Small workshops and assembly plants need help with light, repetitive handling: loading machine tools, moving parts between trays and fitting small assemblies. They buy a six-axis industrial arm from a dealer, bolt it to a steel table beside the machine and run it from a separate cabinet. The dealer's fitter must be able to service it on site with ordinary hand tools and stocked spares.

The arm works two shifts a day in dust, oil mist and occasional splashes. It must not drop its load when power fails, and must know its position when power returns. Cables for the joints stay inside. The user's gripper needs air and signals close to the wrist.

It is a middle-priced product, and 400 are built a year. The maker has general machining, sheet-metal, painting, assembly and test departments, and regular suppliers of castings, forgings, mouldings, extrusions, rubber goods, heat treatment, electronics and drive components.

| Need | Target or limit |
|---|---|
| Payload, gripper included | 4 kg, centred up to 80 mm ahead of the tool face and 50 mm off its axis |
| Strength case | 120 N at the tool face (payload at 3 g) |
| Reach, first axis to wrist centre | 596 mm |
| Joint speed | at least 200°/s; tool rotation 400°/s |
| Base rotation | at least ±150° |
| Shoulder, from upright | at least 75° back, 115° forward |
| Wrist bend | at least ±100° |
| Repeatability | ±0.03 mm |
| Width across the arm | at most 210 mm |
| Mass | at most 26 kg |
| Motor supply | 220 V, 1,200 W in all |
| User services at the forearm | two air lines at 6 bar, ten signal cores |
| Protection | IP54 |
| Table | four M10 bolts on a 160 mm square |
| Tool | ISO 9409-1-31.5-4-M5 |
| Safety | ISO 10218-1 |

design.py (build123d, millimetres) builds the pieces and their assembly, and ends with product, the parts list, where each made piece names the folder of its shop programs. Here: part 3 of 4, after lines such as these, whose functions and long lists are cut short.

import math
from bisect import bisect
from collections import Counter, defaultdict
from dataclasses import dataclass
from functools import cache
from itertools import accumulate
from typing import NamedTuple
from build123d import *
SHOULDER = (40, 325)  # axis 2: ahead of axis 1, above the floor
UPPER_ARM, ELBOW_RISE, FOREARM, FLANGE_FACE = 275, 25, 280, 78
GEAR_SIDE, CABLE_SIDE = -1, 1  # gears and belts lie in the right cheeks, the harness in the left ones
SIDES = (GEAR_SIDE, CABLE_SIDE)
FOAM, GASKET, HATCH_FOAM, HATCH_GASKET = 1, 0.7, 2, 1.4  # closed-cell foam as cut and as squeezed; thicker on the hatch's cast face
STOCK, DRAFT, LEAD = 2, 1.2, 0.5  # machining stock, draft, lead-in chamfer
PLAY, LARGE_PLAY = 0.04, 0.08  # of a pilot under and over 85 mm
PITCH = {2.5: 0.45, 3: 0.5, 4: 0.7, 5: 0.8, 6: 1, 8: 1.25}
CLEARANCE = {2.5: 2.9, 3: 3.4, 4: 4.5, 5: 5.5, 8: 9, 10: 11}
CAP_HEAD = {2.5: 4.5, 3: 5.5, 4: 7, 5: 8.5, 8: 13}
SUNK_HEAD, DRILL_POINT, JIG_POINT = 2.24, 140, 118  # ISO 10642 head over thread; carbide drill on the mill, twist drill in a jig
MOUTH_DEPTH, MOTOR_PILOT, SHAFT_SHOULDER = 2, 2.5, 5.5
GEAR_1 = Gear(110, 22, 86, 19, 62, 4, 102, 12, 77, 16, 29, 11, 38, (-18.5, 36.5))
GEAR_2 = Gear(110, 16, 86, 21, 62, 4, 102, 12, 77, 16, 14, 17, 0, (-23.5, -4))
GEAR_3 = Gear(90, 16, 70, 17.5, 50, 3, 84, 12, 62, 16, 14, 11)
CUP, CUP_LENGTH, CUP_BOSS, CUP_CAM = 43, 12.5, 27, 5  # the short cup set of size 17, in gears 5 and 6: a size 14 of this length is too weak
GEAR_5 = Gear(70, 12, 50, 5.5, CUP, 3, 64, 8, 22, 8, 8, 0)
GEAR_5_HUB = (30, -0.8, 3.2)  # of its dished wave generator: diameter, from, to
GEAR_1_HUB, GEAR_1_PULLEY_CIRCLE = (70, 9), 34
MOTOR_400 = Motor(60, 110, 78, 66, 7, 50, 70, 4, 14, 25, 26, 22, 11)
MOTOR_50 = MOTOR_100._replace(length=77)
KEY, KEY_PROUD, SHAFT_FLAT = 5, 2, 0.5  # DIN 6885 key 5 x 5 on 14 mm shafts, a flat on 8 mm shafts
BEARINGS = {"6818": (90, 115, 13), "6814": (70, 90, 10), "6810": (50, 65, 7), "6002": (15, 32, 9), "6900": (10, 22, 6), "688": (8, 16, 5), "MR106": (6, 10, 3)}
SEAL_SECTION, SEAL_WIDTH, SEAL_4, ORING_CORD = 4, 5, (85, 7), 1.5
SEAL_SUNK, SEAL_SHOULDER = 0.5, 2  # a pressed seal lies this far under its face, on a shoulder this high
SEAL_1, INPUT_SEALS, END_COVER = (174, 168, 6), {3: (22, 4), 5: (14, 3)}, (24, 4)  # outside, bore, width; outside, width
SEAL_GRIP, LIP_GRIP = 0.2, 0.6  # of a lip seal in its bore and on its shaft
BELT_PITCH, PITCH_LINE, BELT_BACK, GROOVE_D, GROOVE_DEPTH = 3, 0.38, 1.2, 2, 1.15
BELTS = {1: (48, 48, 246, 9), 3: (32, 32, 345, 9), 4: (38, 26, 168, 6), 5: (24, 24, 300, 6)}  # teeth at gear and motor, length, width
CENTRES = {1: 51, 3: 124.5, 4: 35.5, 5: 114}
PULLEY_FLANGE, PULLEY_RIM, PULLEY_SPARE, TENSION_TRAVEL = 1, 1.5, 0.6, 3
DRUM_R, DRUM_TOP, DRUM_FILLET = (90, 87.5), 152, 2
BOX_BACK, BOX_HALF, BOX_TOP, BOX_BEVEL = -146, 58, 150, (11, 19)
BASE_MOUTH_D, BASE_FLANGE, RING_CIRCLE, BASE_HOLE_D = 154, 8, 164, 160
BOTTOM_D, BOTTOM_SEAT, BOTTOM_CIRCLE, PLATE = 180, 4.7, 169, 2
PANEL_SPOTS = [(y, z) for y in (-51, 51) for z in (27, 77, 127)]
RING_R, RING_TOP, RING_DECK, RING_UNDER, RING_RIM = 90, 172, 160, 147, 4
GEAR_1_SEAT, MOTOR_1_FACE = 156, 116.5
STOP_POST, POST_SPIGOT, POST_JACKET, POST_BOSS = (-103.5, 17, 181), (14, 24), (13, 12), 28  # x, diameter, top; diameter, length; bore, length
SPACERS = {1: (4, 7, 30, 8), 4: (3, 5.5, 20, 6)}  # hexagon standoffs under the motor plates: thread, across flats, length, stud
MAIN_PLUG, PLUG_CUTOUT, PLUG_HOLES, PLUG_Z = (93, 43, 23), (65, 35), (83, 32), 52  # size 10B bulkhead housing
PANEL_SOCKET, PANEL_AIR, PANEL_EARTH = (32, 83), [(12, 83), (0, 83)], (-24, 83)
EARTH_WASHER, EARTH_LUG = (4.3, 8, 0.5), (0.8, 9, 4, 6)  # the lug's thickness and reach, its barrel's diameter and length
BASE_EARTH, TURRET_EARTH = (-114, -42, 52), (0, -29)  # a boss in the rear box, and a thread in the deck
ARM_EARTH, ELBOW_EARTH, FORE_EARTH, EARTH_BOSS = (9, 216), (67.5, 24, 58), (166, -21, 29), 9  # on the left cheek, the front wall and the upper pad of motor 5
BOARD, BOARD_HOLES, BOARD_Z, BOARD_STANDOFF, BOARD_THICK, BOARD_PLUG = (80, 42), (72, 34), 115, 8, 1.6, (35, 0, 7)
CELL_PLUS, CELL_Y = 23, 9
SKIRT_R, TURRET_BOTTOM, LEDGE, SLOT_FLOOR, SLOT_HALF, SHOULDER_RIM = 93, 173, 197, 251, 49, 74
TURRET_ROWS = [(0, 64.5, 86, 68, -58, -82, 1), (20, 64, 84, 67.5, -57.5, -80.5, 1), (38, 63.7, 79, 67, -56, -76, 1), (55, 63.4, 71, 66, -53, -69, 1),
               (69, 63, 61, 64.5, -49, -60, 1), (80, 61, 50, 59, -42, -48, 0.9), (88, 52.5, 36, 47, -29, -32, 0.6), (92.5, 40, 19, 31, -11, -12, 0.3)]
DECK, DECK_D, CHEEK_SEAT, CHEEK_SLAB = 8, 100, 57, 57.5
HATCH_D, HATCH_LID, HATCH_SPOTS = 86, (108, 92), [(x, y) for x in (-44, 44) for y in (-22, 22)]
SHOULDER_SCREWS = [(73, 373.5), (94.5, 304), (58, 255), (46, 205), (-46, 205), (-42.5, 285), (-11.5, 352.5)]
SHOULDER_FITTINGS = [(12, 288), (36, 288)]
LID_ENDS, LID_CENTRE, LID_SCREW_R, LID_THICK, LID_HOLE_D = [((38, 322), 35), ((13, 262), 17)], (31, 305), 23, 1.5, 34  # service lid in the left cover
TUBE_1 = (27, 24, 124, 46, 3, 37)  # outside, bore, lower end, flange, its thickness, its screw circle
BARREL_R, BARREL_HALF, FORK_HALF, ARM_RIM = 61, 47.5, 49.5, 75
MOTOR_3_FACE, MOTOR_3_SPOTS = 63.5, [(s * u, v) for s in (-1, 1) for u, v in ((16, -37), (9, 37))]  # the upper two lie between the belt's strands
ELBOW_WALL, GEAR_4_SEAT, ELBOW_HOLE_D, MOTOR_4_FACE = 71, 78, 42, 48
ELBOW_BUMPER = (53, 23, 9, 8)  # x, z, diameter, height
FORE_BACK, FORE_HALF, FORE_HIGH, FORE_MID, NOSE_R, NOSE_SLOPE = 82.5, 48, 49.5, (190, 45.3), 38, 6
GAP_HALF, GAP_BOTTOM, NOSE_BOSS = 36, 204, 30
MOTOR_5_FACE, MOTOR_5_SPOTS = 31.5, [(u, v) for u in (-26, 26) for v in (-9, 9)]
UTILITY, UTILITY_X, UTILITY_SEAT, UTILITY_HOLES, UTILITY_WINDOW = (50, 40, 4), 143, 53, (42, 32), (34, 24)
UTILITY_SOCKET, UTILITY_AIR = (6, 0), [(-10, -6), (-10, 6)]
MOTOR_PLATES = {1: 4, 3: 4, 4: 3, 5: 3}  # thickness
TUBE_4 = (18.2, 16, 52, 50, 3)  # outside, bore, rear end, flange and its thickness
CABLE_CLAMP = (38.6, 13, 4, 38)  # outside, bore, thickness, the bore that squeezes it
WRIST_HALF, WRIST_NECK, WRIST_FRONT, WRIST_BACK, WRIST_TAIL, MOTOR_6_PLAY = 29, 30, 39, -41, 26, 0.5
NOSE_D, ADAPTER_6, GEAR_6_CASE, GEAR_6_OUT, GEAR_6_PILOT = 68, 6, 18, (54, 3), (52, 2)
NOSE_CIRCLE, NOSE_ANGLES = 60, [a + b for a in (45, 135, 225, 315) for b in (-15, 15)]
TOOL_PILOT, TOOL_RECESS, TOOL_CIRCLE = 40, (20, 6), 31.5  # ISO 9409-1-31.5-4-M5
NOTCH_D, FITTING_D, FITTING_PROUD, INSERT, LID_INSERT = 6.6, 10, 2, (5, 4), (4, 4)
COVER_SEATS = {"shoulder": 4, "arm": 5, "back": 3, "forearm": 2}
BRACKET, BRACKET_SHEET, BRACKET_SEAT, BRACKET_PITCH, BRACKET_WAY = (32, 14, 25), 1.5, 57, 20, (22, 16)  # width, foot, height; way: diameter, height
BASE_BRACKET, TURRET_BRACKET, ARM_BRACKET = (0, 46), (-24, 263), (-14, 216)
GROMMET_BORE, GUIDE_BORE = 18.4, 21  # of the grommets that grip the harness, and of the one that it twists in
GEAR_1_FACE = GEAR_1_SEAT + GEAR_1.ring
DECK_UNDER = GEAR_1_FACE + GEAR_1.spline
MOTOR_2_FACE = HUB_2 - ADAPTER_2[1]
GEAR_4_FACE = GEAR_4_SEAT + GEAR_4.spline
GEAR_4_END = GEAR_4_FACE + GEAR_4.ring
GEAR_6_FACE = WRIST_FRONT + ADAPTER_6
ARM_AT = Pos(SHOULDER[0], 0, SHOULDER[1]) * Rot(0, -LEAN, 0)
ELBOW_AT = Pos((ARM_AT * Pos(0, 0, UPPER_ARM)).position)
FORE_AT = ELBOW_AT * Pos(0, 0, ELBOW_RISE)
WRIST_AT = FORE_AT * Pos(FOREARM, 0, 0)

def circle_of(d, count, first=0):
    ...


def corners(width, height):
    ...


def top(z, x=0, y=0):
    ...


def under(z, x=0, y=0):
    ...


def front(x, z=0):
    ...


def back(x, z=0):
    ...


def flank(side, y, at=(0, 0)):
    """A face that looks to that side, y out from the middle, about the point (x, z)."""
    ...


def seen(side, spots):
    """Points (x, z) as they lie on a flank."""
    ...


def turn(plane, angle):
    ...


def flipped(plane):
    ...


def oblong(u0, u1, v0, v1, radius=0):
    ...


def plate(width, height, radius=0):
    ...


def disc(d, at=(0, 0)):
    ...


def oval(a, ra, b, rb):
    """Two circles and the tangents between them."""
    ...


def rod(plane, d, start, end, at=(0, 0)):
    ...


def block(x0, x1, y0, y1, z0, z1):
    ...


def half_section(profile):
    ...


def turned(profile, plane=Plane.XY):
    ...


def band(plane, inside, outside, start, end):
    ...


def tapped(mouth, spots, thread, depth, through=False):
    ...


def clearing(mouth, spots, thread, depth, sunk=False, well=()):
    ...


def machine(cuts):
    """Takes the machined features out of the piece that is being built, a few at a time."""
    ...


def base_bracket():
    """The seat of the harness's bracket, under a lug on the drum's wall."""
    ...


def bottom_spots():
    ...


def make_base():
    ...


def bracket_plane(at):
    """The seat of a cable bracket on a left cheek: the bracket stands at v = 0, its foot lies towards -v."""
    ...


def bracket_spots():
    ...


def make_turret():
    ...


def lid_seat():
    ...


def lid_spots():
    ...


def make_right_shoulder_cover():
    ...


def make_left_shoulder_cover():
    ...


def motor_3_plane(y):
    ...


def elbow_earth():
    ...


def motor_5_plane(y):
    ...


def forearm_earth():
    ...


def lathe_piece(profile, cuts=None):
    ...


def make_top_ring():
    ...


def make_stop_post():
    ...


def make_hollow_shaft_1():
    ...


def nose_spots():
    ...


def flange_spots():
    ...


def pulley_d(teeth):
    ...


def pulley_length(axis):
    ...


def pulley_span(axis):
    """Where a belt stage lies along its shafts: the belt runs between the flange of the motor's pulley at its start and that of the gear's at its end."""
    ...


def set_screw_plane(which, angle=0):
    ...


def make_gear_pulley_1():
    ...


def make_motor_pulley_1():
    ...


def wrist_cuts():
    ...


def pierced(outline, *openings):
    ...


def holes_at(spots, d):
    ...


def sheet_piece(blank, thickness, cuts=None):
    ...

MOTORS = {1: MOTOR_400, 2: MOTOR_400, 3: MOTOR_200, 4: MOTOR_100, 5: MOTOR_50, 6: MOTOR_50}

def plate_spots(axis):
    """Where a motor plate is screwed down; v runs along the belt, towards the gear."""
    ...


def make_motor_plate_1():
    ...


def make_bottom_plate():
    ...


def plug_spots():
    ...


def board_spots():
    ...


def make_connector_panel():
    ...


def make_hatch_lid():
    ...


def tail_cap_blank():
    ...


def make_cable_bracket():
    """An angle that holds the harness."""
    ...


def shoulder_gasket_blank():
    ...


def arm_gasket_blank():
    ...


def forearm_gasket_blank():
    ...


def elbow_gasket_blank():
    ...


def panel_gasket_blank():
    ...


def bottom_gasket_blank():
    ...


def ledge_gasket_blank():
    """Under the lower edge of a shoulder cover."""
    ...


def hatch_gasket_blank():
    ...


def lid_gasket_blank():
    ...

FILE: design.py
def utility_gasket_blank():
    return pierced(plate(*UTILITY[:2], 4), Pos(1, 0) * plate(*UTILITY_WINDOW, 3), *holes_at(corners(*UTILITY_HOLES), CLEARANCE[3]))


def tail_gasket_blank():
    return pierced(tail_cap_blank(), wrist_cuts()["room for motor 6, rear"].outline)


def cable_clamp_blank():
    """A slit rubber disc that is put round the harness where it leaves gear 4, and pushed into the bulkhead."""
    d, bore = CABLE_CLAMP[:2]
    return pierced(disc(d), disc(bore), oblong(0, d, -0.25, 0.25))


@cache
def make_cable_clamp():
    return sheet_piece(cable_clamp_blank(), CABLE_CLAMP[2])


@cache
def make_bottom_gasket():
    return sheet_piece(bottom_gasket_blank(), FOAM)


@cache
def make_ledge_gasket():
    return sheet_piece(ledge_gasket_blank(), FOAM)


@cache
def make_hatch_gasket():
    return sheet_piece(hatch_gasket_blank(), HATCH_FOAM)


@cache
def make_lid_gasket():
    return sheet_piece(lid_gasket_blank(), FOAM)


@cache
def make_utility_gasket():
    return sheet_piece(utility_gasket_blank(), FOAM)


@cache
def make_tail_gasket():
    return sheet_piece(tail_gasket_blank(), FOAM)


@cache
def make_shoulder_gasket():
    return sheet_piece(shoulder_gasket_blank(), FOAM)


@cache
def make_arm_gasket():
    return sheet_piece(arm_gasket_blank(), FOAM)


@cache
def make_forearm_gasket():
    return sheet_piece(forearm_gasket_blank(), FOAM)


@cache
def make_elbow_gasket():
    return sheet_piece(elbow_gasket_blank(), FOAM)


@cache
def make_panel_gasket():
    return sheet_piece(panel_gasket_blank(), FOAM)


@cache
def make_battery_board():
    """Carries the two cells that keep the encoders' turn counts."""
    pegs = [(CELL_PLUS - u, side * CELL_Y + v) for side in SIDES for u, v in ((2.75, -6), (49.25, 6))]  # of two Keystone 2460 holders for AA cells
    return sheet_piece(pierced(plate(*BOARD), *holes_at(corners(*BOARD_HOLES), 3.2), *holes_at(pegs, 2.6)), BOARD_THICK)


# ================================================================ bought units
# Gears 1 to 4 and the motors have the catalogues' flanges, pilots, bolt circles and shaft diameters. The motors are short robot types with their shafts cut to length.
# Gears 5 and 6 are the catalogue's short cup set of size 17, which its maker supplies on a crossed roller bearing in a case to this wrist's sizes.
# Gear teeth, rollers, balls and windings aren't drawn, nor the input bearings and seals in the end covers of the hollow units
def generator_span(gear):
    """Where the cam lies; in a hollow unit, behind an end cover with an input bearing."""
    if gear == GEAR_5:
        return gear.ring - MOUTH_DEPTH - CUP_CAM, gear.ring - MOUTH_DEPTH
    start = (8.5 if gear.shaft_d else 1.5) - gear.spline
    return start, start + round(gear.sleeve_d / 4.4)


def generator_hub(gear):
    return GEAR_5_HUB if gear == GEAR_5 else (gear.shaft_d or gear.bore + 10, *(gear.shaft or generator_span(gear)))


def shaft_section(d, start, end, play=0):
    """A motor shaft's end, or with play its bore: keyed from 14 mm, else with a flat."""
    shaft = rod(Plane.XY, d, start, end)
    if d >= MOTOR_400.shaft_d:
        return shaft + block(0, d / 2 + KEY_PROUD + play, -KEY / 2, KEY / 2, start, end)
    return shaft - block(d / 2 - SHAFT_FLAT, d, -d, d, start, end)


def seal_groove(bore, face, way):
    return band(Plane.XY, bore - 0.5, bore + 2 * ORING_CORD + 0.5, face, face + way * 0.78 * ORING_CORD)

@cache
def make_flexspline(gear):
    """The hat with the outer ring of the crossed roller bearing."""
    race, sleeve, hat, middle = gear.spline_d + 0.1, gear.sleeve_d, gear.ring - 5 if gear.shaft_d else gear.ring - MOUTH_DEPTH, (gear.ring - 5) / 2
    ridge = min(3, middle - 1)
    face = [(gear.mouth, gear.ring), (gear.mouth, hat), (race, hat), (race, hat - 0.2), (sleeve - 1, hat - 0.2)]
    if gear.shaft_d:
        hub = [(GEAR_1_HUB[0], gear.ring), (GEAR_1_HUB[0], gear.ring + GEAR_1_HUB[1]), (gear.shaft_d + 0.05, gear.ring + GEAR_1_HUB[1])] if gear == GEAR_1 else [(gear.shaft_d + 0.05, gear.ring)]
        face = [*hub, (gear.shaft_d + 0.05, hat + 1), (race, hat + 1), (race, hat - 0.2), (sleeve - 1, hat - 0.2)]
    with BuildPart() as part:
        revolve(half_section([(race, 0), (gear.d, 0, LEAD), (gear.d, gear.ring, LEAD), *face, (sleeve - 1, generator_span(gear)[0]), (sleeve, generator_span(gear)[0]), (sleeve, hat - 0.7), (race, hat - 0.7),
                              (race, middle + ridge), (race + 2 * ridge, middle), (race, middle - ridge)]), Axis.Z)
        machine({"screws": gear_outer_holes(gear)})
        if gear in (GEAR_2, GEAR_3):
            add(seal_groove(gear.mouth + 2, gear.ring, -1), mode=Mode.SUBTRACT)
    return part.part


def gear_outer_holes(gear):
    return tapped(top(gear.ring), gear.outer_spots, gear.thread, 7) if gear == GEAR_5 else clearing(top(gear.ring), gear.outer_spots, gear.thread, gear.ring)


def gear_inner_holes(gear):
    return tapped(under(-gear.spline), gear.inner_spots, gear.thread, *((gear.spline - 1, True) if gear == GEAR_5 else (2 * gear.thread + 3,)))


@cache
def make_circular_spline(gear):
    """The toothed ring with the inner ring of the crossed roller bearing."""
    d, bore, hat, middle = gear.spline_d, gear.sleeve_d + 0.1, gear.ring - 5 if gear.shaft_d else gear.ring - MOUTH_DEPTH, (gear.ring - 5) / 2
    ridge, (start, end) = min(3, middle - 1), generator_span(gear)
    face = [(bore, start - 0.1), (gear.shaft_d + 0.05, start - 0.1), (gear.shaft_d + 0.05, -gear.spline)] if gear.shaft_d else [(bore, -gear.spline)]
    with BuildPart() as part:
        revolve(half_section([*face, (d, -gear.spline, LEAD), (d, middle - ridge), (d + 2 * ridge, middle), (d, middle + ridge), (d, hat - 1.2), (bore + 3, hat - 1.2), (bore + 3, end), (bore, end)]), Axis.Z)
        machine({"screws": gear_inner_holes(gear)})
        if gear == GEAR_3:
            add(seal_groove(gear.sleeve_d + 3, -gear.spline, 1), mode=Mode.SUBTRACT)
    return part.part


def generator_holes(gear):
    """For the pulley's screws on gear 1, for a set screw in the hub on the others."""
    if gear == GEAR_1:
        return tapped(top(GEAR_1.shaft[1]), circle_of(GEAR_1_PULLEY_CIRCLE, 6), 2.5, 6.5)
    hub, _, end = generator_hub(gear)
    return tapped(Plane(Rot(0, 0, 90 * (gear == GEAR_3)) * front(hub / 2, end - 2).location), [(0, 0)], 3, (hub - gear.bore) / 2 + 0.6, True)


@cache
def make_wave_generator(gear):
    """The cam with its thin ball bearing, on a hub or a hollow shaft."""
    (start, end), d = generator_span(gear), gear.sleeve_d - 1.1
    (hub, low, high), width = generator_hub(gear), (end - start) / 2
    with BuildPart() as part:
        revolve(half_section([(0, start), (d, start), (d, start + width), (d - 2, start + width), (d - 2, start + width - 1), (d - 7, start + width - 1), (d - 7, start + width), (0, start + width)]), Axis.Z)
        add(rod(Plane.XY, hub, low, high))
        add(rod(Plane.XY, gear.bore, low, high) if gear.shaft_d else shaft_section(gear.bore, low, high, 0.3), mode=Mode.SUBTRACT)
        if gear in (GEAR_1, GEAR_3):
            machine({"screws": generator_holes(gear)})
    return part.part


GEAR_5_RACE, GEAR_6_RACE = (2.4, 1.5), (11, 14.5, 2)  # the output bearing: its middle and its rollers; on gear 6 first where it starts


@cache
def make_gear_5_case():
    """The circular spline with the outer ring of the crossed roller bearing."""
    gear, (middle, ridge), (start, end) = GEAR_5, GEAR_5_RACE, generator_span(GEAR_5)
    race = gear.spline_d + 0.1
    return lathe_piece([(race, 0), (gear.d, 0, LEAD), (gear.d, gear.ring, LEAD), (gear.mouth, gear.ring), (gear.mouth, end), (CUP + 0.1, end), (CUP + 0.1, start), (race, start),
                        (race, middle + ridge), (race + 2 * ridge, middle), (race, middle - ridge)], {"screws": gear_outer_holes(gear)})


@cache
def make_gear_5_output():
    """The cup with the inner ring of the crossed roller bearing."""
    gear, (middle, ridge), (start, end) = GEAR_5, GEAR_5_RACE, generator_span(GEAR_5)
    d, floor, bore = gear.spline_d, end - CUP_LENGTH, gear.bore + 4
    return lathe_piece([(bore, -gear.spline), (d, -gear.spline, LEAD), (d, middle - ridge), (d + 2 * ridge, middle), (d, middle + ridge), (d, start - 0.2), (CUP + 1.5, start - 0.2), (CUP + 1.5, floor),
                        (CUP, floor), (CUP, end - 0.2), (CUP - 1, end - 0.2), (CUP - 1, floor + 0.5), (CUP_BOSS, floor + 0.5), (CUP_BOSS, -1), (bore, -1)], {"screws": gear_inner_holes(gear)})


@cache
def make_gear_5_generator():
    """The cam is dished, so that the input bearing lies inside it."""
    (hub, low, high), (start, end) = GEAR_5_HUB, generator_span(GEAR_5)
    with BuildPart() as part:
        revolve(half_section([(0, low), (hub, low), (hub, start), (CUP - 1.1, start), (CUP - 1.1, end - 0.3), (hub - 4, end - 0.3), (hub - 4, high), (0, high)]), Axis.Z)
        add(shaft_section(GEAR_5.bore, low, high), mode=Mode.SUBTRACT)
        machine({"set screw": generator_holes(GEAR_5)})
    return part.part


@cache
def make_gear_6_case():
    (pilot, depth), race, (start, middle, ridge) = GEAR_6_PILOT, GEAR_6_OUT[0] - 5.9, GEAR_6_RACE
    with BuildPart() as part:
        revolve(half_section([(pilot, 0), (NOSE_D, 0, LEAD), (NOSE_D, GEAR_6_CASE, 1), (GEAR_6_OUT[0] + 0.1, GEAR_6_CASE), (GEAR_6_OUT[0] + 0.1, middle + ridge), (race, middle + ridge), (race + 2 * ridge, middle),
                              (race, middle - ridge), (race, start), (CUP + 0.1, start), (CUP + 0.1, depth), (pilot, depth)]), Axis.Z)
        machine({"screws": clearing(top(GEAR_6_CASE), nose_spots(), 3, GEAR_6_CASE), "own screws": gear_6_own_holes()})
    return part.part


def gear_6_own_holes():
    return tapped(top(GEAR_6_CASE), circle_of(NOSE_CIRCLE, 4), 2.5, 7)


def gear_6_output_holes():
    return tapped(top(GEAR_6_CASE + GEAR_6_OUT[1]), flange_spots(), 2.5, 4.3)


@cache
def make_gear_6_output():
    (d, proud), race, (start, middle, ridge) = GEAR_6_OUT, GEAR_6_OUT[0] - 6, GEAR_6_RACE
    face, pilot = GEAR_6_CASE + proud, TOOL_RECESS[0] - PLAY
    with BuildPart() as part:
        revolve(half_section([(0, middle), (CUP - 1, middle), (CUP - 1, middle - CUP_LENGTH + 0.1), (CUP, middle - CUP_LENGTH + 0.1), (CUP, start + 0.2), (race, start + 0.2), (race, middle - ridge), (race + 2 * ridge, middle),
                              (race, middle + ridge), (race, middle + ridge + 0.1), (d, middle + ridge + 0.1), (d, face, 0.3), (pilot, face), (pilot, face + 1.8, LEAD), (0, face + 1.8)]), Axis.Z)
        machine({"flange screws": gear_6_output_holes()})
    return part.part


def gear_6_hub_hole():
    return tapped(front(8, 10), [(0, 0)], 3, 4.6, True)


@cache
def make_gear_6_generator():
    hub = SHAFT_SHOULDER - ADAPTER_6, MOTOR_50.shaft - ADAPTER_6
    with BuildPart() as part:
        add([rod(Plane.XY, CUP - 1.1, 2.2, 2.2 + CUP_CAM), rod(Plane.XY, 16, *hub)])
        add(shaft_section(MOTOR_50.shaft_d, *hub), mode=Mode.SUBTRACT)
        machine({"set screw": gear_6_hub_hole()})
    return part.part


def socket_spots(motor):
    """The mouths of the power and the encoder socket."""
    return [(motor.frame / 2 - 0.5, s * motor.frame / 7, motor.socket - motor.length) for s in (-1, 1)]


def rotor_span(motor):
    return motor.brake + motor.encoder + 4 - motor.length, -motor.flange


def sockets(motor):
    return [block(x - motor.frame / 4, x, y - motor.frame / 9, y + motor.frame / 9, z - 4, z + 4) for x, y, z in socket_spots(motor)]


@cache
def make_stator(motor):
    rear, (low, high) = motor.brake + motor.encoder - motor.length, rotor_span(motor)
    square = block(*[s * motor.frame / 2 for s in (-1, 1) * 2], rear, 0)
    with BuildPart() as part:
        add([rod(Plane.XY, motor.corner_d, -motor.flange, 0), rod(Plane.XY, motor.body_d, rear, -motor.flange)])
        add(square, mode=Mode.INTERSECT)
        add(turned([(0, 0), (motor.pilot_d - PLAY, 0), (motor.pilot_d - PLAY, MOTOR_PILOT, LEAD), (0, MOTOR_PILOT)]))
        add([rod(Plane.XY, CAP_HEAD[motor.thread] + 1, rear, -motor.flange, spot) for spot in motor.spots], mode=Mode.SUBTRACT)
        add([rod(Plane.XY, motor.shaft_d + 0.05, rear, MOTOR_PILOT), rod(Plane.XY, motor.frame / 2 + 1, low - 0.1, high + 0.1)], mode=Mode.SUBTRACT)
        machine({"screws": clearing(top(0), motor.spots, motor.thread, motor.flange)})
    return part.part


@cache
def make_brake(motor):
    low = motor.encoder - motor.length
    with BuildPart() as part:
        add(rod(Plane.XY, motor.frame - 2, low, low + motor.brake))
        if motor.socket > motor.encoder:
            add(block(motor.frame / 2 - 5, motor.frame, -motor.frame, motor.frame, low, low + motor.brake), mode=Mode.SUBTRACT)
            add(sockets(motor))
        add(rod(Plane.XY, motor.shaft_d + 0.4, low, low + motor.brake), mode=Mode.SUBTRACT)
    return part.part


@cache
def make_encoder(motor):
    low = -motor.length
    with BuildPart() as part:
        revolve(half_section([(0, low), (motor.frame * 0.75, low, 1.5), (motor.frame * 0.75, low + motor.encoder), (motor.shaft_d + 0.4, low + motor.encoder), (motor.shaft_d + 0.4, low + 8), (0, low + 8)]), Axis.Z)
        if motor.socket < motor.encoder:
            add(sockets(motor))
    return part.part


def rotor_end_hole(motor):
    return tapped(top(motor.shaft), [(0, 0)], 4, 11)


@cache
def make_rotor(motor):
    with BuildPart() as part:
        add([rod(Plane.XY, motor.shaft_d, 9 - motor.length, SHAFT_SHOULDER), rod(Plane.XY, motor.frame / 2, *rotor_span(motor))])
        add([rod(Plane.XY, motor.shaft_d + 3, MOTOR_PILOT + 0.2, SHAFT_SHOULDER), shaft_section(motor.shaft_d, SHAFT_SHOULDER, motor.shaft)])
        if motor == MOTOR_400:
            machine({"end screw": rotor_end_hole(motor)})
    return part.part


@cache
def make_bearing_ring(name, outer):
    bore, outside, width = BEARINGS[name]
    split, shield = bore + 0.32 * (outside - bore), outside - 0.32 * (outside - bore)
    race = [(split, 0.25 * width), (split - 0.2 * width, 0.5 * width), (split, 0.75 * width)] * (bore >= 50)
    if outer:
        return lathe_piece([(split + 0.1, 0.3), (shield, 0.3), (shield, 0), (outside, 0, 0.3), (outside, width, 0.3), (shield, width), (shield, width - 0.3), (split + 0.1, width - 0.3),
                            *((d + 0.1, z) for d, z in race[::-1])])
    return lathe_piece([(bore, 0, 0.3), (split, 0), *race, (split, width), (bore, width, 0.3)])


@cache
def make_lip_seal(shaft, bore, width=SEAL_WIDTH):
    outside, lip = bore + SEAL_GRIP, shaft - LIP_GRIP
    return lathe_piece([(outside, 0, 0.3), (outside, width, 0.3), (shaft + 2, width), (lip, 1.6), (lip, 1.2), (shaft + 2, 0.6), (shaft + 3.2, width - 1.2), (bore - 2, width - 1.2), (bore - 2, 0)])


@cache
def make_face_seal():
    """Pressed into the top ring; its lip leans outwards against the turret's underside."""
    (d, bore, width), tip = SEAL_1, SEAL_1[2] + SEAL_SUNK + TURRET_BOTTOM - RING_TOP + LIP_GRIP / 2
    return lathe_piece([(bore, 0), (d + SEAL_GRIP, 0, 0.3), (d + SEAL_GRIP, width - 1, 0.3), (bore + 2, width - 2), (d - 0.5, tip - 0.5), (d - 1.5, tip), (bore, width - 1)])


@cache
def make_end_cover():
    d, width = END_COVER
    return lathe_piece([(d - 3, 0), (d + SEAL_GRIP, 0, 0.3), (d + SEAL_GRIP, width, 0.3), (0, width), (0, width - 1.2), (d - 3, width - 1.2)])


@cache
def make_spacer(axis):
    """A hexagon standoff; z = 0 lies on the motor plate."""
    thread, flats, length, long = SPACERS[axis]
    with BuildPart() as spacer:
        with BuildSketch():
            RegularPolygon(flats / 2, 6, major_radius=False)
        extrude(amount=length)
        add(turned([(0, length), (thread, length), (thread, length + long, 0.12 * thread), (0, length + long)]))
        machine({"screw": spacer_hole(axis)})
    return spacer.part


def spacer_hole(axis):
    return tapped(under(0), [(0, 0)], SPACERS[axis][0], 10)


@cache
def make_o_ring(bore):
    with BuildPart() as ring:
        Torus((bore + ORING_CORD) / 2, ORING_CORD / 2)
    return ring.part


@cache
def make_belt(axis):
    """From the motor's pulley at the origin to the gear's, along +y; its teeth lie in the grooves and aren't drawn."""
    gear, motor, _, width = BELTS[axis]
    loop = lambda more: oval((0, 0), pulley_d(motor) / 2 + more, (0, CENTRES[axis]), pulley_d(gear) / 2 + more)
    return sheet_piece(pierced(loop(BELT_BACK), loop(0.02)), width)


@cache
def make_screw(standard, thread, length):
    """ISO 4762 cap, ISO 7380 button, ISO 10642 countersunk and ISO 4026 set screws."""
    shank = [(0, -length), (thread, -length, 0.12 * thread)]
    cap, button, sunk = CAP_HEAD.get(thread, 10), 1.9 * thread, SUNK_HEAD * thread
    head, high = {"ISO4762": ([(thread, 0), (cap, 0), (cap, thread, 0.1 * thread), (0, thread)], thread),
                  "ISO7380": ([(thread, 0), (button, 0), (button, 0.1 * thread), (0.8 * button, 0.33 * thread), (thread, 0.55 * thread), (0, 0.55 * thread)], 0.55 * thread),
                  "ISO10642": ([(thread, (thread - sunk) / 2), (sunk, 0), (0, 0)], 0), "ISO4026": ([(thread, 0), (0, 0)], 0)}[standard]
    with BuildPart() as screw:
        revolve(half_section(shank + head), Axis.Z)
        with BuildSketch(top(high)):
            RegularPolygon(thread * {"ISO4762": 0.4, "ISO4026": 0.25}.get(standard, 0.32), 6, major_radius=False)
        extrude(amount=-0.45 * thread, mode=Mode.SUBTRACT)
    return screw.part


@cache
def make_nut(thread, flats, high):
    with BuildPart() as nut:
        with BuildSketch():
            RegularPolygon(flats / 2, 6, major_radius=False)
            Circle(thread / 2, mode=Mode.SUBTRACT)
        extrude(amount=high)
    return nut.part


@cache
def make_bush(bore, d, start, end):
    """Washers, inserts, standoffs and buffers."""
    return lathe_piece([(bore, start), (d, start), (d, end), (bore, end)])


@cache
def make_earth_lug():
    """A flag terminal for M4, crimped on the earth lead."""
    (bore, d, _), (thick, reach, barrel, long) = EARTH_WASHER, EARTH_LUG
    with BuildPart() as lug:
        extrude(pierced(oval((0, 0), d / 2, (reach, 0), barrel / 2 + 0.5), disc(bore)), thick)
        add(rod(Plane.XY, barrel, thick, thick + long, (reach, 0)))
    return lug.part


@cache
def make_dowel(d, length):
    return lathe_piece([(0, 0), (d, 0, 0.1 * d), (d, length, 0.1 * d), (0, length)])


@cache
def make_key(length):
    return sheet_piece(oval((0, (KEY - length) / 2), KEY / 2, (0, (length - KEY) / 2), KEY / 2), KEY)


@cache
def make_grommet(hole, sheet, bore=GROMMET_BORE):
    """A slit rubber grommet round the harness; z = 0 is one face of the sheet."""
    lip = hole + 3.5
    return lathe_piece([(bore, -1.5, LEAD), (lip, -1.5, LEAD), (lip, 0), (hole, 0), (hole, sheet), (hole + 1.6, sheet), (hole + 1.6, sheet + 1.5, LEAD), (bore, sheet + 1.5, LEAD)])


@cache
def make_buffer():
    """A steel stop pin with an M5 stud in a polyurethane jacket, drawn as one."""
    _, _, d, high = ELBOW_BUMPER
    return lathe_piece([(0, -high), (5, -high, LEAD), (5, 0), (d, 0), (d, high, 0.8), (0, high)])


@cache
def make_rivet_nut():
    return lathe_piece([(4, -6), (0, -6), (0, -7), (6, -7, LEAD), (6, 0), (FITTING_D, 0), (FITTING_D, FITTING_PROUD, LEAD), (4, FITTING_PROUD)])


@cache
def make_signal_socket():
    """M12 circular socket; z = 0 is the panel's face."""
    return lathe_piece([(0, -11), (12, -11), (12, 0), (15, 0), (15, 2.5), (12, 2.5), (12, 13, LEAD), (9.5, 13), (9.5, 9), (0, 9)])


@cache
def make_air_port():
    """A push-in port for 4 mm tube, with an M5 stem and a barb behind."""
    return lathe_piece([(2, -12), (3, -12), (3, -6), (5, -6), (5, 0), (8.5, 0), (8.5, 5, LEAD), (4, 5), (4, 1), (2, 1)])


@cache
def make_main_plug():
    """Size 10B bulkhead housing with its 75-pole insert and locking pegs; z = 0 is the panel's face."""
    length, width, high = MAIN_PLUG
    with BuildPart() as plug:
        extrude(plate(length, width, 4), 4)
        extrude(plate(length - 20, width, 7), high)
        extrude(plate(PLUG_CUTOUT[0] - 1, PLUG_CUTOUT[1] - 1, 2), -12)
        extrude(top(high) * plate(length - 27, width - 7, 4), -12, mode=Mode.SUBTRACT)
        add([rod(flank(GEAR_SIDE, 0, (s * 20, high - 9)), 5, -width / 2 - 4, width / 2 + 4) - block(-40, 40, -width / 2 + 2, width / 2 - 2, 0, high) for s in (-1, 1)])
        machine({"screws": clearing(top(4), corners(*PLUG_HOLES), 4, 4)})
    return plug.part


# ================================================================ where the drives sit, each in the frame of its link
CARRIERS = {1: "base", 2: "upper arm", 3: "upper arm", 4: "elbow", 5: "forearm", 6: "wrist"}  # the link that carries each motor
FRAMES = {"base": Location(), "turret": Location(), "upper arm": ARM_AT, "elbow": ELBOW_AT, "forearm": FORE_AT, "wrist": WRIST_AT, "flange": WRIST_AT}
FRAMES |= {f"{part} {axis}": FRAMES[link] for axis, link in CARRIERS.items() for part in ("input", "rotor")}
ELBOW, WRIST = (0, UPPER_ARM), (FOREARM, 0)
MOTOR_SEAT = {1: turn(top(MOTOR_1_FACE, -CENTRES[1]), -90), 2: flank(GEAR_SIDE, MOTOR_2_FACE), 3: motor_3_plane(MOTOR_3_FACE),
              4: front(MOTOR_4_FACE, ELBOW_RISE - CENTRES[4]), 5: motor_5_plane(MOTOR_5_FACE), 6: front(WRIST_FRONT)}
MOTOR_AT = {axis: turn(MOTOR_SEAT[axis], sockets) for axis, sockets in {1: 0, 2: 180, 3: -90, 4: 0, 5: -90, 6: 0}.items()}
INPUT_AT = {3: flank(GEAR_SIDE, 0, ELBOW), 5: turn(flank(GEAR_SIDE, 0, WRIST), 180)}
PANEL = back(BOX_BACK).offset(GASKET + PLATE)
EARTH_AT = {"panel": Plane(PANEL.from_local_coords((*PANEL_EARTH, -PLATE)), (0, 1, 0), (1, 0, 0)), "base": Plane(BASE_EARTH, (0, 1, 0), (-1, 0, 0)),
            "turret": top(DECK_UNDER + DECK, *TURRET_EARTH), "upper arm": turn(bracket_plane(ARM_EARTH), -90), "elbow": elbow_earth(), "forearm": forearm_earth()}  # the faces that the lock washers bite into
EARTH_STACK, EARTHED = EARTH_WASHER[2] + EARTH_LUG[0], ("base", "turret", "upper arm", "elbow", "forearm")
BOARD_AT = flipped(back(BOX_BACK, BOARD_Z).offset(GASKET + PLATE - BOARD_STANDOFF))
UTILITY_AT = top(UTILITY_SEAT + GASKET + UTILITY[2], UTILITY_X)
LID_AT = lid_seat().offset(2 * GASKET + LID_THICK)


def belt_levels(axis):
    """The two ends of a belt stage, from the motor's face."""
    face = {1: MOTOR_1_FACE, 3: MOTOR_3_FACE, 4: MOTOR_4_FACE, 5: MOTOR_5_FACE}[axis]
    return [end - face for end in pulley_span(axis)]


def belt_at(axis):
    return MOTOR_SEAT[axis].offset(belt_levels(axis)[0] + PULLEY_FLANGE + PULLEY_SPARE / 2)


PULLEY_AT = {"motor 1": MOTOR_AT[1].offset(belt_levels(1)[0]), "gear 1": under(pulley_span(1)[1]),
             "motor 3": MOTOR_AT[3].offset(belt_levels(3)[0]), "gear 3": flipped(INPUT_AT[3].offset(pulley_span(3)[1])),
             "motor 4": MOTOR_AT[4].offset(belt_levels(4)[0]), "gear 4": back(pulley_span(4)[1], ELBOW_RISE),  # the motor's pulley slides into the belt from behind
             "motor 5": MOTOR_AT[5].offset(belt_levels(5)[0]), "gear 5": flipped(INPUT_AT[5].offset(pulley_span(5)[1]))}


def on(plane, spots):
    return [plane.location * Pos(*spot) for spot in spots]


def on_shaft(plane, hole, shaft_d, length):
    """A set screw in this hole of the piece at that plane, with its tip on the shaft or on the shaft's flat."""
    tip = shaft_d / 2 - SHAFT_FLAT * (shaft_d == MOTOR_50.shaft_d)
    return Plane(plane.location * hole.offset(tip + length - hole.origin.dot(hole.z_dir)).location)


def in_bracket(seat):
    return [seat.location * Pos(0, 0, BRACKET_WAY[1]) * Rot(90, 0, 0)]


def behind_flange(axis):
    return flipped(MOTOR_AT[axis].offset(-MOTORS[axis].flange))


# ================================================================ the parts list
BODIES, STEPS, WAYS, COUNT = defaultdict(list), defaultdict(list), {}, Counter()
SCREWS = {"Cap screw": "ISO4762", "Bright screw": "ISO4762", "Earth stud": "ISO4762", "Button screw": "ISO7380", "Port plug": "ISO7380", "Sunk screw": "ISO10642", "Set screw": "ISO4026"}


def fit(body, name, piece, places=Plane.XY, step=None):
    """Copies of a piece in the frame of its link; notes the body that carries them, and the step that puts them in."""
    places = [FRAMES[body] * place for place in ([places.location] if isinstance(places, Plane) else places)]
    for _ in places:
        COUNT[name] += 1
        BODIES[body].append(f"{name}-{COUNT[name]}")
        STEPS[step or name].append(f"{name}-{COUNT[name]}")
    WAYS.setdefault(step or name, Plane(places[0]).z_dir)
    return [place * piece for place in places]


def screws(body, name, step, plane, spots=((0, 0),)):
    kind, size = name.rsplit(" M", 1)
    return fit(body, name, make_screw(SCREWS[kind], *map(float, size.split("x"))), on(plane, spots), step)


def put(step, way=None, travel=150, **more):
    """A step of the order; a piece comes in along its own axis unless a way is given."""
    return {"put": STEPS.get(step, [step]), "from": [round(v, 5) for v in way or WAYS[step]], "travel": travel, **more}


def group(name, first, *steps):
    return {"group": name, "steps": [{"put": STEPS.get(first, [first])}, *steps]}


def threads(*patterns):
    return [{"male": False, "d": holes.d, "pitch": PITCH[holes.d], "from": tuple(a.position), "to": tuple(b.position)}
            for holes in patterns if holes.kind == "tapped" for a, b in zip(holes.places(), holes.places(-holes.depth))]


def stud(d, pitch, start, end):
    return [{"male": True, "d": d, "pitch": pitch, "from": (0, 0, start), "to": (0, 0, end)}]


def made(material, finish, *names):
    return {name: {"folder": name.lower().replace(" ", "_"), "material": material, "finish": finish} for name in names}


def bought_gear(axis, gear, name, grams):
    unit = {"bought": name, "material": "alloy steel 42CrMo4", "finish": "steel"}
    hub, outer, inner = threads(generator_holes(gear)) if gear in (GEAR_1, GEAR_3, GEAR_5) else [], threads(gear_outer_holes(gear)), threads(gear_inner_holes(gear))
    if gear == GEAR_5:
        parts = {"Flexspline": (make_gear_5_output(), inner), "Circular spline": (make_gear_5_case(), outer), "Wave generator": (make_gear_5_generator(), hub)}
    else:
        parts = {"Flexspline": (make_flexspline(gear), outer), "Circular spline": (make_circular_spline(gear), inner), "Wave generator": (make_wave_generator(gear), hub)}
    volume = sum(shape.volume for shape, _ in parts.values())
    return {f"{part} {axis}": unit | {"grams": round(grams * shape.volume / volume), "threads": holes} for part, (shape, holes) in parts.items()}


def bought_spacer(axis, grams):
    thread, _, length, long = SPACERS[axis]
    return {f"Spacer {axis}": {"bought": f"hexagon standoff M{thread} x {length}, male-female, steel", "finish": "zinc steel", "grams": grams,
                               "threads": threads(spacer_hole(axis)) + stud(thread, PITCH[thread], length, length + long)}}


def bought_motor(motor, watts, torque, grams):
    sealed = motor in (MOTORS[2], MOTORS[6])  # their shafts stand in the gears' grease
    unit = {"bought": f"AC servo motor {motor.frame} mm 220 V {watts} W {torque} N m, 24 V brake, 17-bit absolute encoder" + ", oil seal" * sealed}
    return {f"Stator {watts} W": unit | {"finish": "black paint", "grams": round(0.52 * grams)},
            f"Rotor {watts} W": unit | {"finish": "steel", "grams": round(0.2 * grams), "threads": threads(rotor_end_hole(motor)) * (motor == MOTOR_400)},
            f"Brake {watts} W": unit | {"finish": "aluminium", "grams": round(0.23 * grams)},
            f"Encoder {watts} W": unit | {"finish": "black plastic", "grams": round(0.05 * grams)}}


def bought_bearing(name):
    bore, outside, width = BEARINGS[name]
    unit = {"bought": f"sealed ball bearing {name}-2RS, {bore} x {outside} x {width}", "material": "bearing steel 100Cr6", "finish": "steel"}
    return {f"Bearing {name} {ring}": unit for ring in ("outer", "inner")}


def world(link, *point):
    return [round(v, 3) for v in (FRAMES[link] * Pos(*point)).position]


def hinge(name, carrier, moves, plane, limits=None):
    place = Plane(FRAMES[carrier] * plane.location)
    return {"name": name, "type": "hinge", "on": carrier, "moves": moves, "at": tuple(place.origin), "axis": tuple(place.z_dir)} | ({"range": limits} if limits else {})


X, Y, Z = Vector(1, 0, 0), Vector(0, 1, 0), Vector(0, 0, 1)

# ================================================================ the harness
CABLE_Y, STRAND_PITCH, BARREL_WAY = BRACKET_SEAT + BRACKET_WAY[1], 4.2, 34.5
HEAVY_LEAD, LIGHT_LEAD, ENCODER_LEAD, USER_LEAD, EARTH_LEAD, AIR_TUBE = 4.2, 3.8, 3.2, 4.2, 2.2, 4
PLUG_BACK = BOX_BACK - GASKET - PLATE + 12


class Bend(NamedTuple):
    link: str
    point: Vector
    radius: float


def bend(link, x, y, z, radius=0):
    return Bend(link, Vector(world(link, x, y, z)), radius)


def run(*bends):
    """Straight runs joined by arcs: (bend, point, direction) at both ends and along each arc."""
    ways = [(b.point - a.point).normalized() for a, b in zip(bends, bends[1:])]
    stations = [(bends[0], bends[0].point, ways[0])]
    for corner, before, after in zip(bends[1:], ways, ways[1:]):
        half = math.radians(before.get_angle(after)) / 2
        reach, rise = corner.radius * math.tan(half), corner.radius * (1 / math.cos(half) - 1)
        middle = [(corner, corner.point + (after - before).normalized() * rise, (before + after).normalized())] if half > 0.5 else []
        stations += [(corner, corner.point - before * reach, before), *middle, (corner, corner.point + after * reach, after)]
    return [*stations, (bends[-1], bends[-1].point, ways[-1])]


# In a service loop behind the panel, up through gear 1, in a bow round motor 2, along the left cheeks, and through the journal of axis 3 and gear 4.
# It twists on axes 1, 3 and 4, and is clamped at their mid-travel; on axis 1 it has 370 mm to twist in. The loop lets the panel come 100 mm out.
# The bow, 260 mm long, takes up axis 2: it winds round the encoder as the arm leans back, and hangs in an S under it as the arm leans forward.
# The tape that builds it up at each grommet, and the ties that hold it to motors 2, 4 and 6, aren't drawn
TRUNK = {
    "main plug": bend("base", PLUG_BACK, -8, PLUG_Z), "into the loop": bend("base", -110, -8, PLUG_Z, 21), "up the loop": bend("base", -110, -8, 102, 21), "over the loop": bend("base", -100, 40, 102, 21),
    "down the loop": bend("base", -94, 40, PLUG_Z, 21), "beside motor 1": bend("base", -48, BASE_BRACKET[1], PLUG_Z, 60),
    "past the base bracket": bend("base", 44, BASE_BRACKET[1], PLUG_Z, 22), "before gear 1": bend("base", 44, 0, PLUG_Z, 22), "under gear 1": bend("base", 0, 0, PLUG_Z, 21),
    "over gear 1": bend("turret", 0, 0, 230, 22), "turret bracket": bend("turret", TURRET_BRACKET[0], CABLE_Y, 230, 33),
    "over the bow": bend("turret", TURRET_BRACKET[0], CABLE_Y, 291, 20), "down the bow": bend("turret", 11, CABLE_Y, 291, 20), "under motor 2": bend("turret", 27, CABLE_Y, 242, 20),
    "round motor 2": bend("turret", 92, CABLE_Y, 317, 44), "over motor 2": bend("upper arm", 39, CABLE_Y, BARREL_WAY - 2, 21),
    "into the barrel": bend("upper arm", -6, CABLE_Y + 1, BARREL_WAY, 23), "in the barrel": bend("upper arm", -2, 11, BARREL_WAY - 0.5, 24),
    "in the neck": bend("upper arm", -8, 18, 80, 30), "past motor 3": bend("upper arm", ARM_BRACKET[0], CABLE_Y, 188, 45), "arm bracket": bend("upper arm", ARM_BRACKET[0], CABLE_Y, 230, 40),
    "into the elbow": bend("upper arm", 0, CABLE_Y, UPPER_ARM, 21), "in the elbow": bend("elbow", 0, 38, 0, 22), "over motor 4": bend("elbow", 8, 18, 27, 20),
    "behind gear 4": bend("elbow", 26, 0, ELBOW_RISE, 22), "forearm": bend("forearm", GEAR_4_END + TUBE_4[4], 0, 0),
}
FLAT = {"over motor 2": (0, 0.2, 0.4), "into the barrel": (0.4, 0.8, 0.9), "in the barrel": (1, 1, 0.8), "in the neck": (0.5, 0.35)}  # how far the bundle is spread into two layers, at the start, middle and end of a bend
INNER, OUTER, EARTH_SLOT = circle_of(2 * STRAND_PITCH, 6, 30), circle_of(2 * math.sqrt(3) * STRAND_PITCH, 6), (0, 7.7)


@cache
def trunk():
    """Its stations, each with a direction across it that doesn't twist, and how flat it lies."""
    across, before, stations, names, passed = -Y, X, [], {id(corner): name for name, corner in TRUNK.items()}, Counter()
    for corner, point, way in run(*TRUNK.values()):
        if before.get_angle(way) > 0.1:
            across = across.rotate(Axis((0, 0, 0), before.cross(way)), before.get_angle(way))
        name = names[id(corner)]
        stations.append((name, point, before := way, across, FLAT.get(name, (0, 0, 0))[passed[name]]))
        passed[name] += 1
    return stations


@cache
def flat_slots():
    """Between motor 2 and the shoulder's liner the twelve leads lie in two layers: the place of each, by its place in the round bundle."""
    _, _, way, across, _ = next(station for station in trunk() if station[0] == "in the barrel")
    out = Plane(ARM_AT).z_dir
    radial, beside = ((towards.dot(across), towards.dot(way.cross(across))) for towards in (out, way.cross(out)))
    along = lambda axis: lambda slot: slot[0] * axis[0] + slot[1] * axis[1]
    slots = sorted([(0, 0), *INNER, *OUTER[:3], OUTER[5], EARTH_SLOT], key=along(radial))
    return {slot: tuple(STRAND_PITCH * ((layer - 0.5) * r + (k - 2.5) * b) for r, b in zip(radial, beside))
            for layer in (0, 1) for k, slot in enumerate(sorted(slots[6 * layer:6 * layer + 6], key=along(beside)))}


def strand(slot, first, last):
    """One lead's way in the trunk, from the end of one bend to the end of another."""
    start, end = (max(k for k, station in enumerate(trunk()) if station[0] == name) for name in (first, last))
    stations = []
    for name, point, way, across, flat in trunk()[start:end + 1]:
        u, v = (a + flat * (b - a) for a, b in zip(slot, flat_slots().get(slot, slot)))
        stations.append((TRUNK[name], point + across * u + way.cross(across) * v, way))
    return stations


def merge(stations, behind, radius, *bends):
    """Comes through these bends, and joins the trunk after a straight."""
    corner, point, way = stations[0]
    return [*run(*bends, Bend(corner.link, point - way * behind, radius), corner._replace(point=point))[:-1], *stations]


def branch(stations, ahead, radius, *bends):
    """Leaves the trunk: straight on for a while, then through these bends."""
    corner, point, way = stations[-1]
    return [*stations, *run(corner._replace(point=point), Bend(bends[0].link, point + way * ahead, radius), *bends)[1:]]


def socket(axis, k, out=0, radius=0):
    """A motor's power (0) or encoder (1) socket, or a bend this far in front of it."""
    x, y, z = socket_spots(MOTORS[axis])[k]
    return bend(CARRIERS[axis], *MOTOR_AT[axis].from_local_coords((x + out, y, z)), radius)


def station(link, x, y, z, way):
    return (corner := bend(link, x, y, z)), corner.point, Vector(way).normalized()


def lug(name, out=0, radius=0):
    """The mouth of an earth lug's barrel, or a bend this far in front of it."""
    return bend("base" if name == "panel" else name, *EARTH_AT[name].from_local_coords((EARTH_LUG[1], 0, EARTH_STACK + EARTH_LUG[3] + out)), radius)


def motor_leads():
    for k, side in enumerate((-1, 1)):
        heavy, light = (HEAVY_LEAD, ENCODER_LEAD)[k], (LIGHT_LEAD, ENCODER_LEAD)[k]
        y = -24 + 2.5 * side
        yield heavy, run(bend("base", PLUG_BACK, y, 40), bend("base", -116, y, 40, 13), bend("base", -116, y, 98, 13), bend("base", -88, y, 98, 13.5), bend("base", -88, y - 16, 40, 13),
                         socket(1, k, 19 - 3 * side, 13), socket(1, k))
        way = strand(OUTER[3 + k], "main plug", "over motor 2")
        yield heavy, branch(way, 10, 30, bend("upper arm", -10, CABLE_Y + 3 - 4 * side, 40 + 2 * side, 25), bend("upper arm", -44 - side, CABLE_Y + 1 - 6 * side, 31, 13), socket(2, k, 15 + 1.5 * side, 13), socket(2, k))
        yield heavy, branch(strand(OUTER[1 + k], "main plug", "in the barrel"), 12, 25, socket(3, k, 20, 25), socket(3, k))
        yield light, branch(strand(OUTER[(5 + k) % 6], "main plug", "into the elbow"), 8, 12, socket(4, k, 8, 12), socket(4, k))
        yield light, branch(strand(INNER[k], "main plug", "forearm"), 7.5, 12, socket(5, k, 6.5, 12), socket(5, k))
        way = branch(strand(INNER[2 + k], "main plug", "forearm"), 14 + 2 * side, 12, bend("forearm", 136 + 2 * side, 12, -30 + 2 * side, 12), bend("forearm", 180, 38, -30 + 2 * side, 14),
                     bend("forearm", 196, 46.7, 2 * side, 14), bend("forearm", 246, 46.7, 2 * side))
        r = 15 - 2 * side
        coil = [station("forearm", FOREARM + r * math.cos(t), y, r * math.sin(t), (-math.sin(t), -drop, math.cos(t))) for t, y, drop in ((-math.pi / 2, 46.7, 0), (0, 44, 0.2), (math.radians(112 - 22 * side), 39 - side, 0.35))]
        yield light, [*way, *coil, (socket(6, k), socket(6, k).point, -Y)]


def earth_leads():
    y = lug("panel").point.Y - EARTH_LUG[1]
    yield run(bend("base", PLUG_BACK, y, 62), bend("base", -123, y, 62, 8), lug("panel", 16, 8), lug("panel"))
    yield run(bend("base", PLUG_BACK, -30, 66), bend("base", -104, -36, 66, 8), bend("base", -104, -44, 112, 8), bend("base", -128, -46, 112, 8), lug("base", 9, 7), lug("base"))
    way = strand(EARTH_SLOT, "main plug", "under gear 1")
    yield branch(way, lug("turret", 12).point.Z - way[-1][1].Z, 8, lug("turret", 12, 8), lug("turret"))
    way = strand(EARTH_SLOT, "over gear 1", "in the neck")
    yield branch(merge(way, 10, 8, lug("turret"), lug("turret", 16, 8)), 95, 20, lug("upper arm", 14, 8), lug("upper arm"))
    way = strand(EARTH_SLOT, "past motor 3", "over motor 4")
    yield branch(merge(way, 13, 8, lug("upper arm"), lug("upper arm", 18, 8), bend("upper arm", ARM_EARTH[0] + 1, CABLE_Y + 10, 186, 8)), 10, 8, lug("elbow", 16, 10), lug("elbow"))
    way = strand((5.4, 0), "behind gear 4", "forearm")
    yield branch(merge(way, 10, 8, lug("elbow"), lug("elbow", 34, 8)), 14, 8, lug("forearm", 10, 8), lug("forearm"))

def cables():
    lines = [(d, "black rubber", stations) for d, stations in motor_leads()] + [(EARTH_LEAD, "green rubber", stations) for stations in earth_leads()]
    top_end = UTILITY_AT.origin.Z - 12
    users = [(AIR_TUBE, "blue plastic", *line, 0) for line in zip(PANEL_AIR, UTILITY_AIR, INNER[4:])] + [(USER_LEAD, "grey rubber", PANEL_SOCKET, UTILITY_SOCKET, (0, 0), 1)]
    for d, finish, (u, v), (x, y), slot, short in users:
        way = merge(strand(slot, "up the loop", "forearm"), 14, 14, bend("base", PLUG_BACK - short, -u, v), bend("base", PLUG_BACK + 12, -u, v, 14))
        lines.append((d, finish, branch(way, 14.5, 13.5, bend("forearm", UTILITY_X + x, y, top_end - 6, 14), bend("forearm", UTILITY_X + x, y, top_end + short))))
    plug = BOARD_AT.from_local_coords((*BOARD_PLUG[:2], BOARD_THICK + BOARD_PLUG[2]))
    lines.append((2.5, "red rubber", run(bend("base", *plug), bend("base", -116, plug.Y, plug.Z, 10), bend("base", -124, math.copysign(29, plug.Y), 60, 10), bend("base", PLUG_BACK, math.copysign(29, plug.Y), 60))))
    return [{"d": d, "finish": finish, "through": [[corner.link, [round(c, 2) for c in point], [round(c, 3) for c in way]]
                                                   for k, (corner, point, way) in enumerate(stations) if k in (0, len(stations) - 1) or (point - stations[k - 1][1]).length > 3]} for d, finish, stations in lines]


if __name__ == "__main__":
    gear_1, gear_2, gear_3 = under(GEAR_1_FACE), flank(GEAR_SIDE, CHEEK_SEAT, SHOULDER), flank(GEAR_SIDE, CHEEK_SEAT, ELBOW)
    gear_4, gear_5, gear_6 = front(GEAR_4_FACE), flank(GEAR_SIDE, NOSE_BOSS, WRIST), front(GEAR_6_FACE)
    cap_2, cap_3, cap_5 = gear_2.offset(GEAR_2.ring), gear_3.offset(GEAR_3.ring), gear_5.offset(GEAR_5.ring)
    spline, generator_5, deck = flank(GEAR_SIDE, CHEEK_SEAT), INPUT_AT[5].offset(NOSE_BOSS), top(DECK_UNDER + DECK)
    ring_seat, panel_inside = 0.39 * ORING_CORD, flipped(PANEL.offset(-PLATE))
    lock_washer = make_bush(*EARTH_WASHER[:2], 0, EARTH_WASHER[2])
    mirrored = lambda spots: [(u, -v) for u, v in spots]
    width = {name: sizes[2] for name, sizes in BEARINGS.items()}
    rim = {"shoulder": SHOULDER_RIM + GASKET, "arm": ARM_RIM + GASKET, "forearm": FORE_HALF + GASKET}
    assembly = Compound(children=[
        # ---- base
        *fit("base", "Base", make_base()),  # Base
        *fit("base", "Top ring", make_top_ring()),  # Top ring
        *screws("base", "Cap screw M4x16", "top ring screws", top(RING_DECK), circle_of(RING_CIRCLE, 12, 15)),  # Cap screw M4x16
        *fit("base", "Stop post", make_stop_post(), top(DRUM_TOP, STOP_POST[0])),  # Stop post
        *fit("base", "Post jacket", make_bush(POST_JACKET[0], STOP_POST[1], -POST_JACKET[1], 0), top(STOP_POST[2], STOP_POST[0])),  # Post jacket
        *fit("base", "Lip seal 1", make_face_seal(), top(RING_TOP - SEAL_SUNK - SEAL_1[2])),  # Lip seal 1
        *fit("base", "Cable bracket", make_cable_bracket(), base_bracket(), "base bracket"),  # Cable bracket
        *screws("base", "Cap screw M3x5", "base bracket screws", base_bracket().offset(BRACKET_SHEET), bracket_spots()),  # Cap screw M3x5
        *fit("base", "Grommet 22", make_grommet(BRACKET_WAY[0], BRACKET_SHEET), in_bracket(base_bracket()), "base grommet"),  # Grommet 22
        *fit("base", "Bottom gasket", make_bottom_gasket(), under(BOTTOM_SEAT)),  # Bottom gasket
        *fit("base", "Bottom plate", make_bottom_plate(), under(BOTTOM_SEAT - GASKET)),  # Bottom plate
        *screws("base", "Button screw M3x8", "bottom plate screws", under(BOTTOM_SEAT - GASKET - PLATE), bottom_spots()),  # Button screw M3x8
        *fit("base", "Panel gasket", make_panel_gasket(), back(BOX_BACK)),  # Panel gasket
        *fit("base", "Connector panel", make_connector_panel(), PANEL.offset(-PLATE)),  # Connector panel
        *screws("base", "Button screw M3x8", "panel screws", PANEL, PANEL_SPOTS),  # Button screw M3x8
        *fit("base", "Main plug", make_main_plug(), on(PANEL, [(0, PLUG_Z)])),  # Main plug
        *screws("base", "Cap screw M4x10", "plug screws", PANEL.offset(4), plug_spots()),  # Cap screw M4x10
        *screws("base", "Earth stud M4x10", "earth stud", PANEL, [PANEL_EARTH]),  # Earth stud M4x10
        *fit("base", "Lock washer", lock_washer, EARTH_AT["panel"], "panel lock washer"),  # Lock washer
        *fit("base", "Earth lug", make_earth_lug(), EARTH_AT["panel"].offset(EARTH_WASHER[2]), "panel earth lug"),  # Earth lug
        *[copy for link in EARTHED for copy in fit(link, "Lock washer", lock_washer, EARTH_AT[link], f"{link} lock washer")],  # Lock washer
        *[copy for link in EARTHED for copy in fit(link, "Earth lug", make_earth_lug(), EARTH_AT[link].offset(EARTH_WASHER[2]), f"{link} earth lug")],  # Earth lug
        *[copy for link in EARTHED for copy in screws(link, "Earth stud M4x8", f"{link} earth stud", EARTH_AT[link].offset(EARTH_STACK))],  # Earth stud M4x8
        *fit("base", "Nut M4", make_nut(4, 7, 3.2), [*on(panel_inside, mirrored(plug_spots())), *on(EARTH_AT["panel"].offset(EARTH_STACK), [(0, 0)])]),  # Nut M4
        *fit("base", "Signal socket", make_signal_socket(), on(PANEL, [PANEL_SOCKET]), "panel socket"),  # Signal socket
        *fit("base", "Socket nut", make_nut(12, 18, 6), on(panel_inside, mirrored([PANEL_SOCKET])), "panel socket nut"),  # Socket nut
        *fit("base", "Air port", make_air_port(), on(PANEL, PANEL_AIR), "panel air ports"),  # Air port
        *fit("base", "Port nut", make_nut(5, 8, 2.7), on(panel_inside, mirrored(PANEL_AIR))),  # Port nut
        *fit("base", "Standoff", make_bush(3, 4.2, 0, BOARD_STANDOFF), on(flipped(PANEL), mirrored(board_spots()))),  # Standoff
        *fit("base", "Battery board", make_battery_board(), BOARD_AT),  # Battery board
        *screws("base", "Button screw M3x6", "board screws", BOARD_AT.offset(BOARD_THICK), corners(*BOARD_HOLES)),  # Button screw M3x6
        # ---- axis 1: motor, belt, hollow gear
        *fit("base", "Flexspline 1", make_flexspline(GEAR_1), gear_1, "gear 1"),  # Flexspline 1
        *fit("turret", "Circular spline 1", make_circular_spline(GEAR_1), gear_1, "gear 1"),  # Circular spline 1
        *fit("input 1", "Wave generator 1", make_wave_generator(GEAR_1), gear_1, "gear 1"),  # Wave generator 1
        *screws("base", "Cap screw M4x30", "gear 1 outer screws", flipped(gear_1), mirrored(GEAR_1.outer_spots)),  # Cap screw M4x30
        *fit("input 1", "Gear pulley 1", make_gear_pulley_1(), PULLEY_AT["gear 1"]),  # Gear pulley 1
        *screws("input 1", "Cap screw M2.5x16", "gear pulley 1 screws", PULLEY_AT["gear 1"].offset(pulley_length(1)), circle_of(GEAR_1_PULLEY_CIRCLE, 6)),  # Cap screw M2.5x16
        *fit("base", "Stator 400 W", make_stator(MOTOR_400), MOTOR_AT[1], "motor 1"),  # Stator 400 W
        *fit("rotor 1", "Rotor 400 W", make_rotor(MOTOR_400), MOTOR_AT[1], "motor 1"),  # Rotor 400 W
        *fit("base", "Brake 400 W", make_brake(MOTOR_400), MOTOR_AT[1], "motor 1"),  # Brake 400 W
        *fit("base", "Encoder 400 W", make_encoder(MOTOR_400), MOTOR_AT[1], "motor 1"),  # Encoder 400 W
        *fit("base", "Motor plate 1", make_motor_plate_1(), MOTOR_SEAT[1]),  # Motor plate 1
        *screws("base", "Cap screw M4x12", "motor 1 screws", behind_flange(1), MOTOR_400.spots),  # Cap screw M4x12
        *fit("rotor 1", "Motor pulley 1", make_motor_pulley_1(), PULLEY_AT["motor 1"]),  # Motor pulley 1
        *screws("rotor 1", "Set screw M3x6", "motor 1 set screw", on_shaft(PULLEY_AT["motor 1"], set_screw_plane("motor 1"), MOTOR_400.shaft_d, 6)),  # Set screw M3x6
        *fit("base", "Spacer 1", make_spacer(1), on(MOTOR_SEAT[1].offset(MOTOR_PLATES[1]), plate_spots(1))),  # Spacer 1
        *screws("base", "Cap screw M4x12", "motor plate 1 screws", flipped(MOTOR_SEAT[1]), mirrored(plate_spots(1))),  # Cap screw M4x12
        *fit("base", "Grommet 24", make_grommet(TUBE_1[1], MOTOR_PLATES[1], GUIDE_BORE), top(MOTOR_1_FACE)),  # Grommet 24
        *fit("base", "Belt 1", make_belt(1), belt_at(1)),  # Belt 1
        # ---- turret
        *fit("turret", "Turret", make_turret()),  # Turret
        *screws("turret", "Cap screw M4x16", "gear 1 inner screws", deck, GEAR_1.inner_spots),  # Cap screw M4x16
        *fit("turret", "Hollow shaft 1", make_hollow_shaft_1(), deck),  # Hollow shaft 1
        *screws("turret", "Cap screw M3x10", "hollow shaft screws", deck.offset(TUBE_1[4]), circle_of(TUBE_1[5], 4, 45)),  # Cap screw M3x10
        *fit("turret", "Hatch gasket", make_hatch_gasket(), top(SLOT_FLOOR)),  # Hatch gasket
        *fit("turret", "Hatch lid", make_hatch_lid(), top(SLOT_FLOOR + HATCH_GASKET)),  # Hatch lid
        *screws("turret", "Button screw M3x8", "hatch screws", top(SLOT_FLOOR + HATCH_GASKET + LID_THICK), HATCH_SPOTS),  # Button screw M3x8
        *fit("turret", "Ledge gasket", make_ledge_gasket(), [turn(top(LEDGE), angle).location for angle in (0, 180)]),  # Ledge gasket
        *fit("turret", "Cable bracket", make_cable_bracket(), bracket_plane(TURRET_BRACKET), "turret bracket"),  # Cable bracket
        *screws("turret", "Cap screw M3x5", "turret bracket screws", bracket_plane(TURRET_BRACKET).offset(BRACKET_SHEET), bracket_spots()),  # Cap screw M3x5
        *fit("turret", "Grommet 22", make_grommet(BRACKET_WAY[0], BRACKET_SHEET), in_bracket(bracket_plane(TURRET_BRACKET)), "turret grommet"),  # Grommet 22
        *fit("turret", "Shoulder gasket", make_shoulder_gasket(), flank(GEAR_SIDE, SHOULDER_RIM), "right shoulder gasket"),  # Shoulder gasket
        *fit("turret", "Shoulder gasket", make_shoulder_gasket(), flank(GEAR_SIDE, -SHOULDER_RIM - FOAM), "left shoulder gasket"),  # Shoulder gasket
        *fit("turret", "Right shoulder cover", make_right_shoulder_cover(), [Pos(0, -GASKET)]),  # Right shoulder cover
        *fit("turret", "Left shoulder cover", make_left_shoulder_cover(), [Pos(0, GASKET)]),  # Left shoulder cover
        *screws("turret", "Cap screw M3x10", "right shoulder screws", flank(GEAR_SIDE, rim["shoulder"] + COVER_SEATS["shoulder"]), SHOULDER_SCREWS),  # Cap screw M3x10
        *screws("turret", "Cap screw M3x10", "left shoulder screws", flank(CABLE_SIDE, rim["shoulder"] + COVER_SEATS["shoulder"]), seen(CABLE_SIDE, SHOULDER_SCREWS)),  # Cap screw M3x10
        *fit("turret", "Insert M4", make_bush(4, INSERT[0], -INSERT[1], 0), on(flank(GEAR_SIDE, TURRET_ROWS[-1][0] + GASKET + FITTING_PROUD), SHOULDER_FITTINGS), "right shoulder inserts"),  # Insert M4
        *fit("turret", "Insert M3", make_bush(3, LID_INSERT[0], -LID_INSERT[1], 0), on(lid_seat().offset(GASKET), lid_spots()), "left shoulder inserts"),  # Insert M3
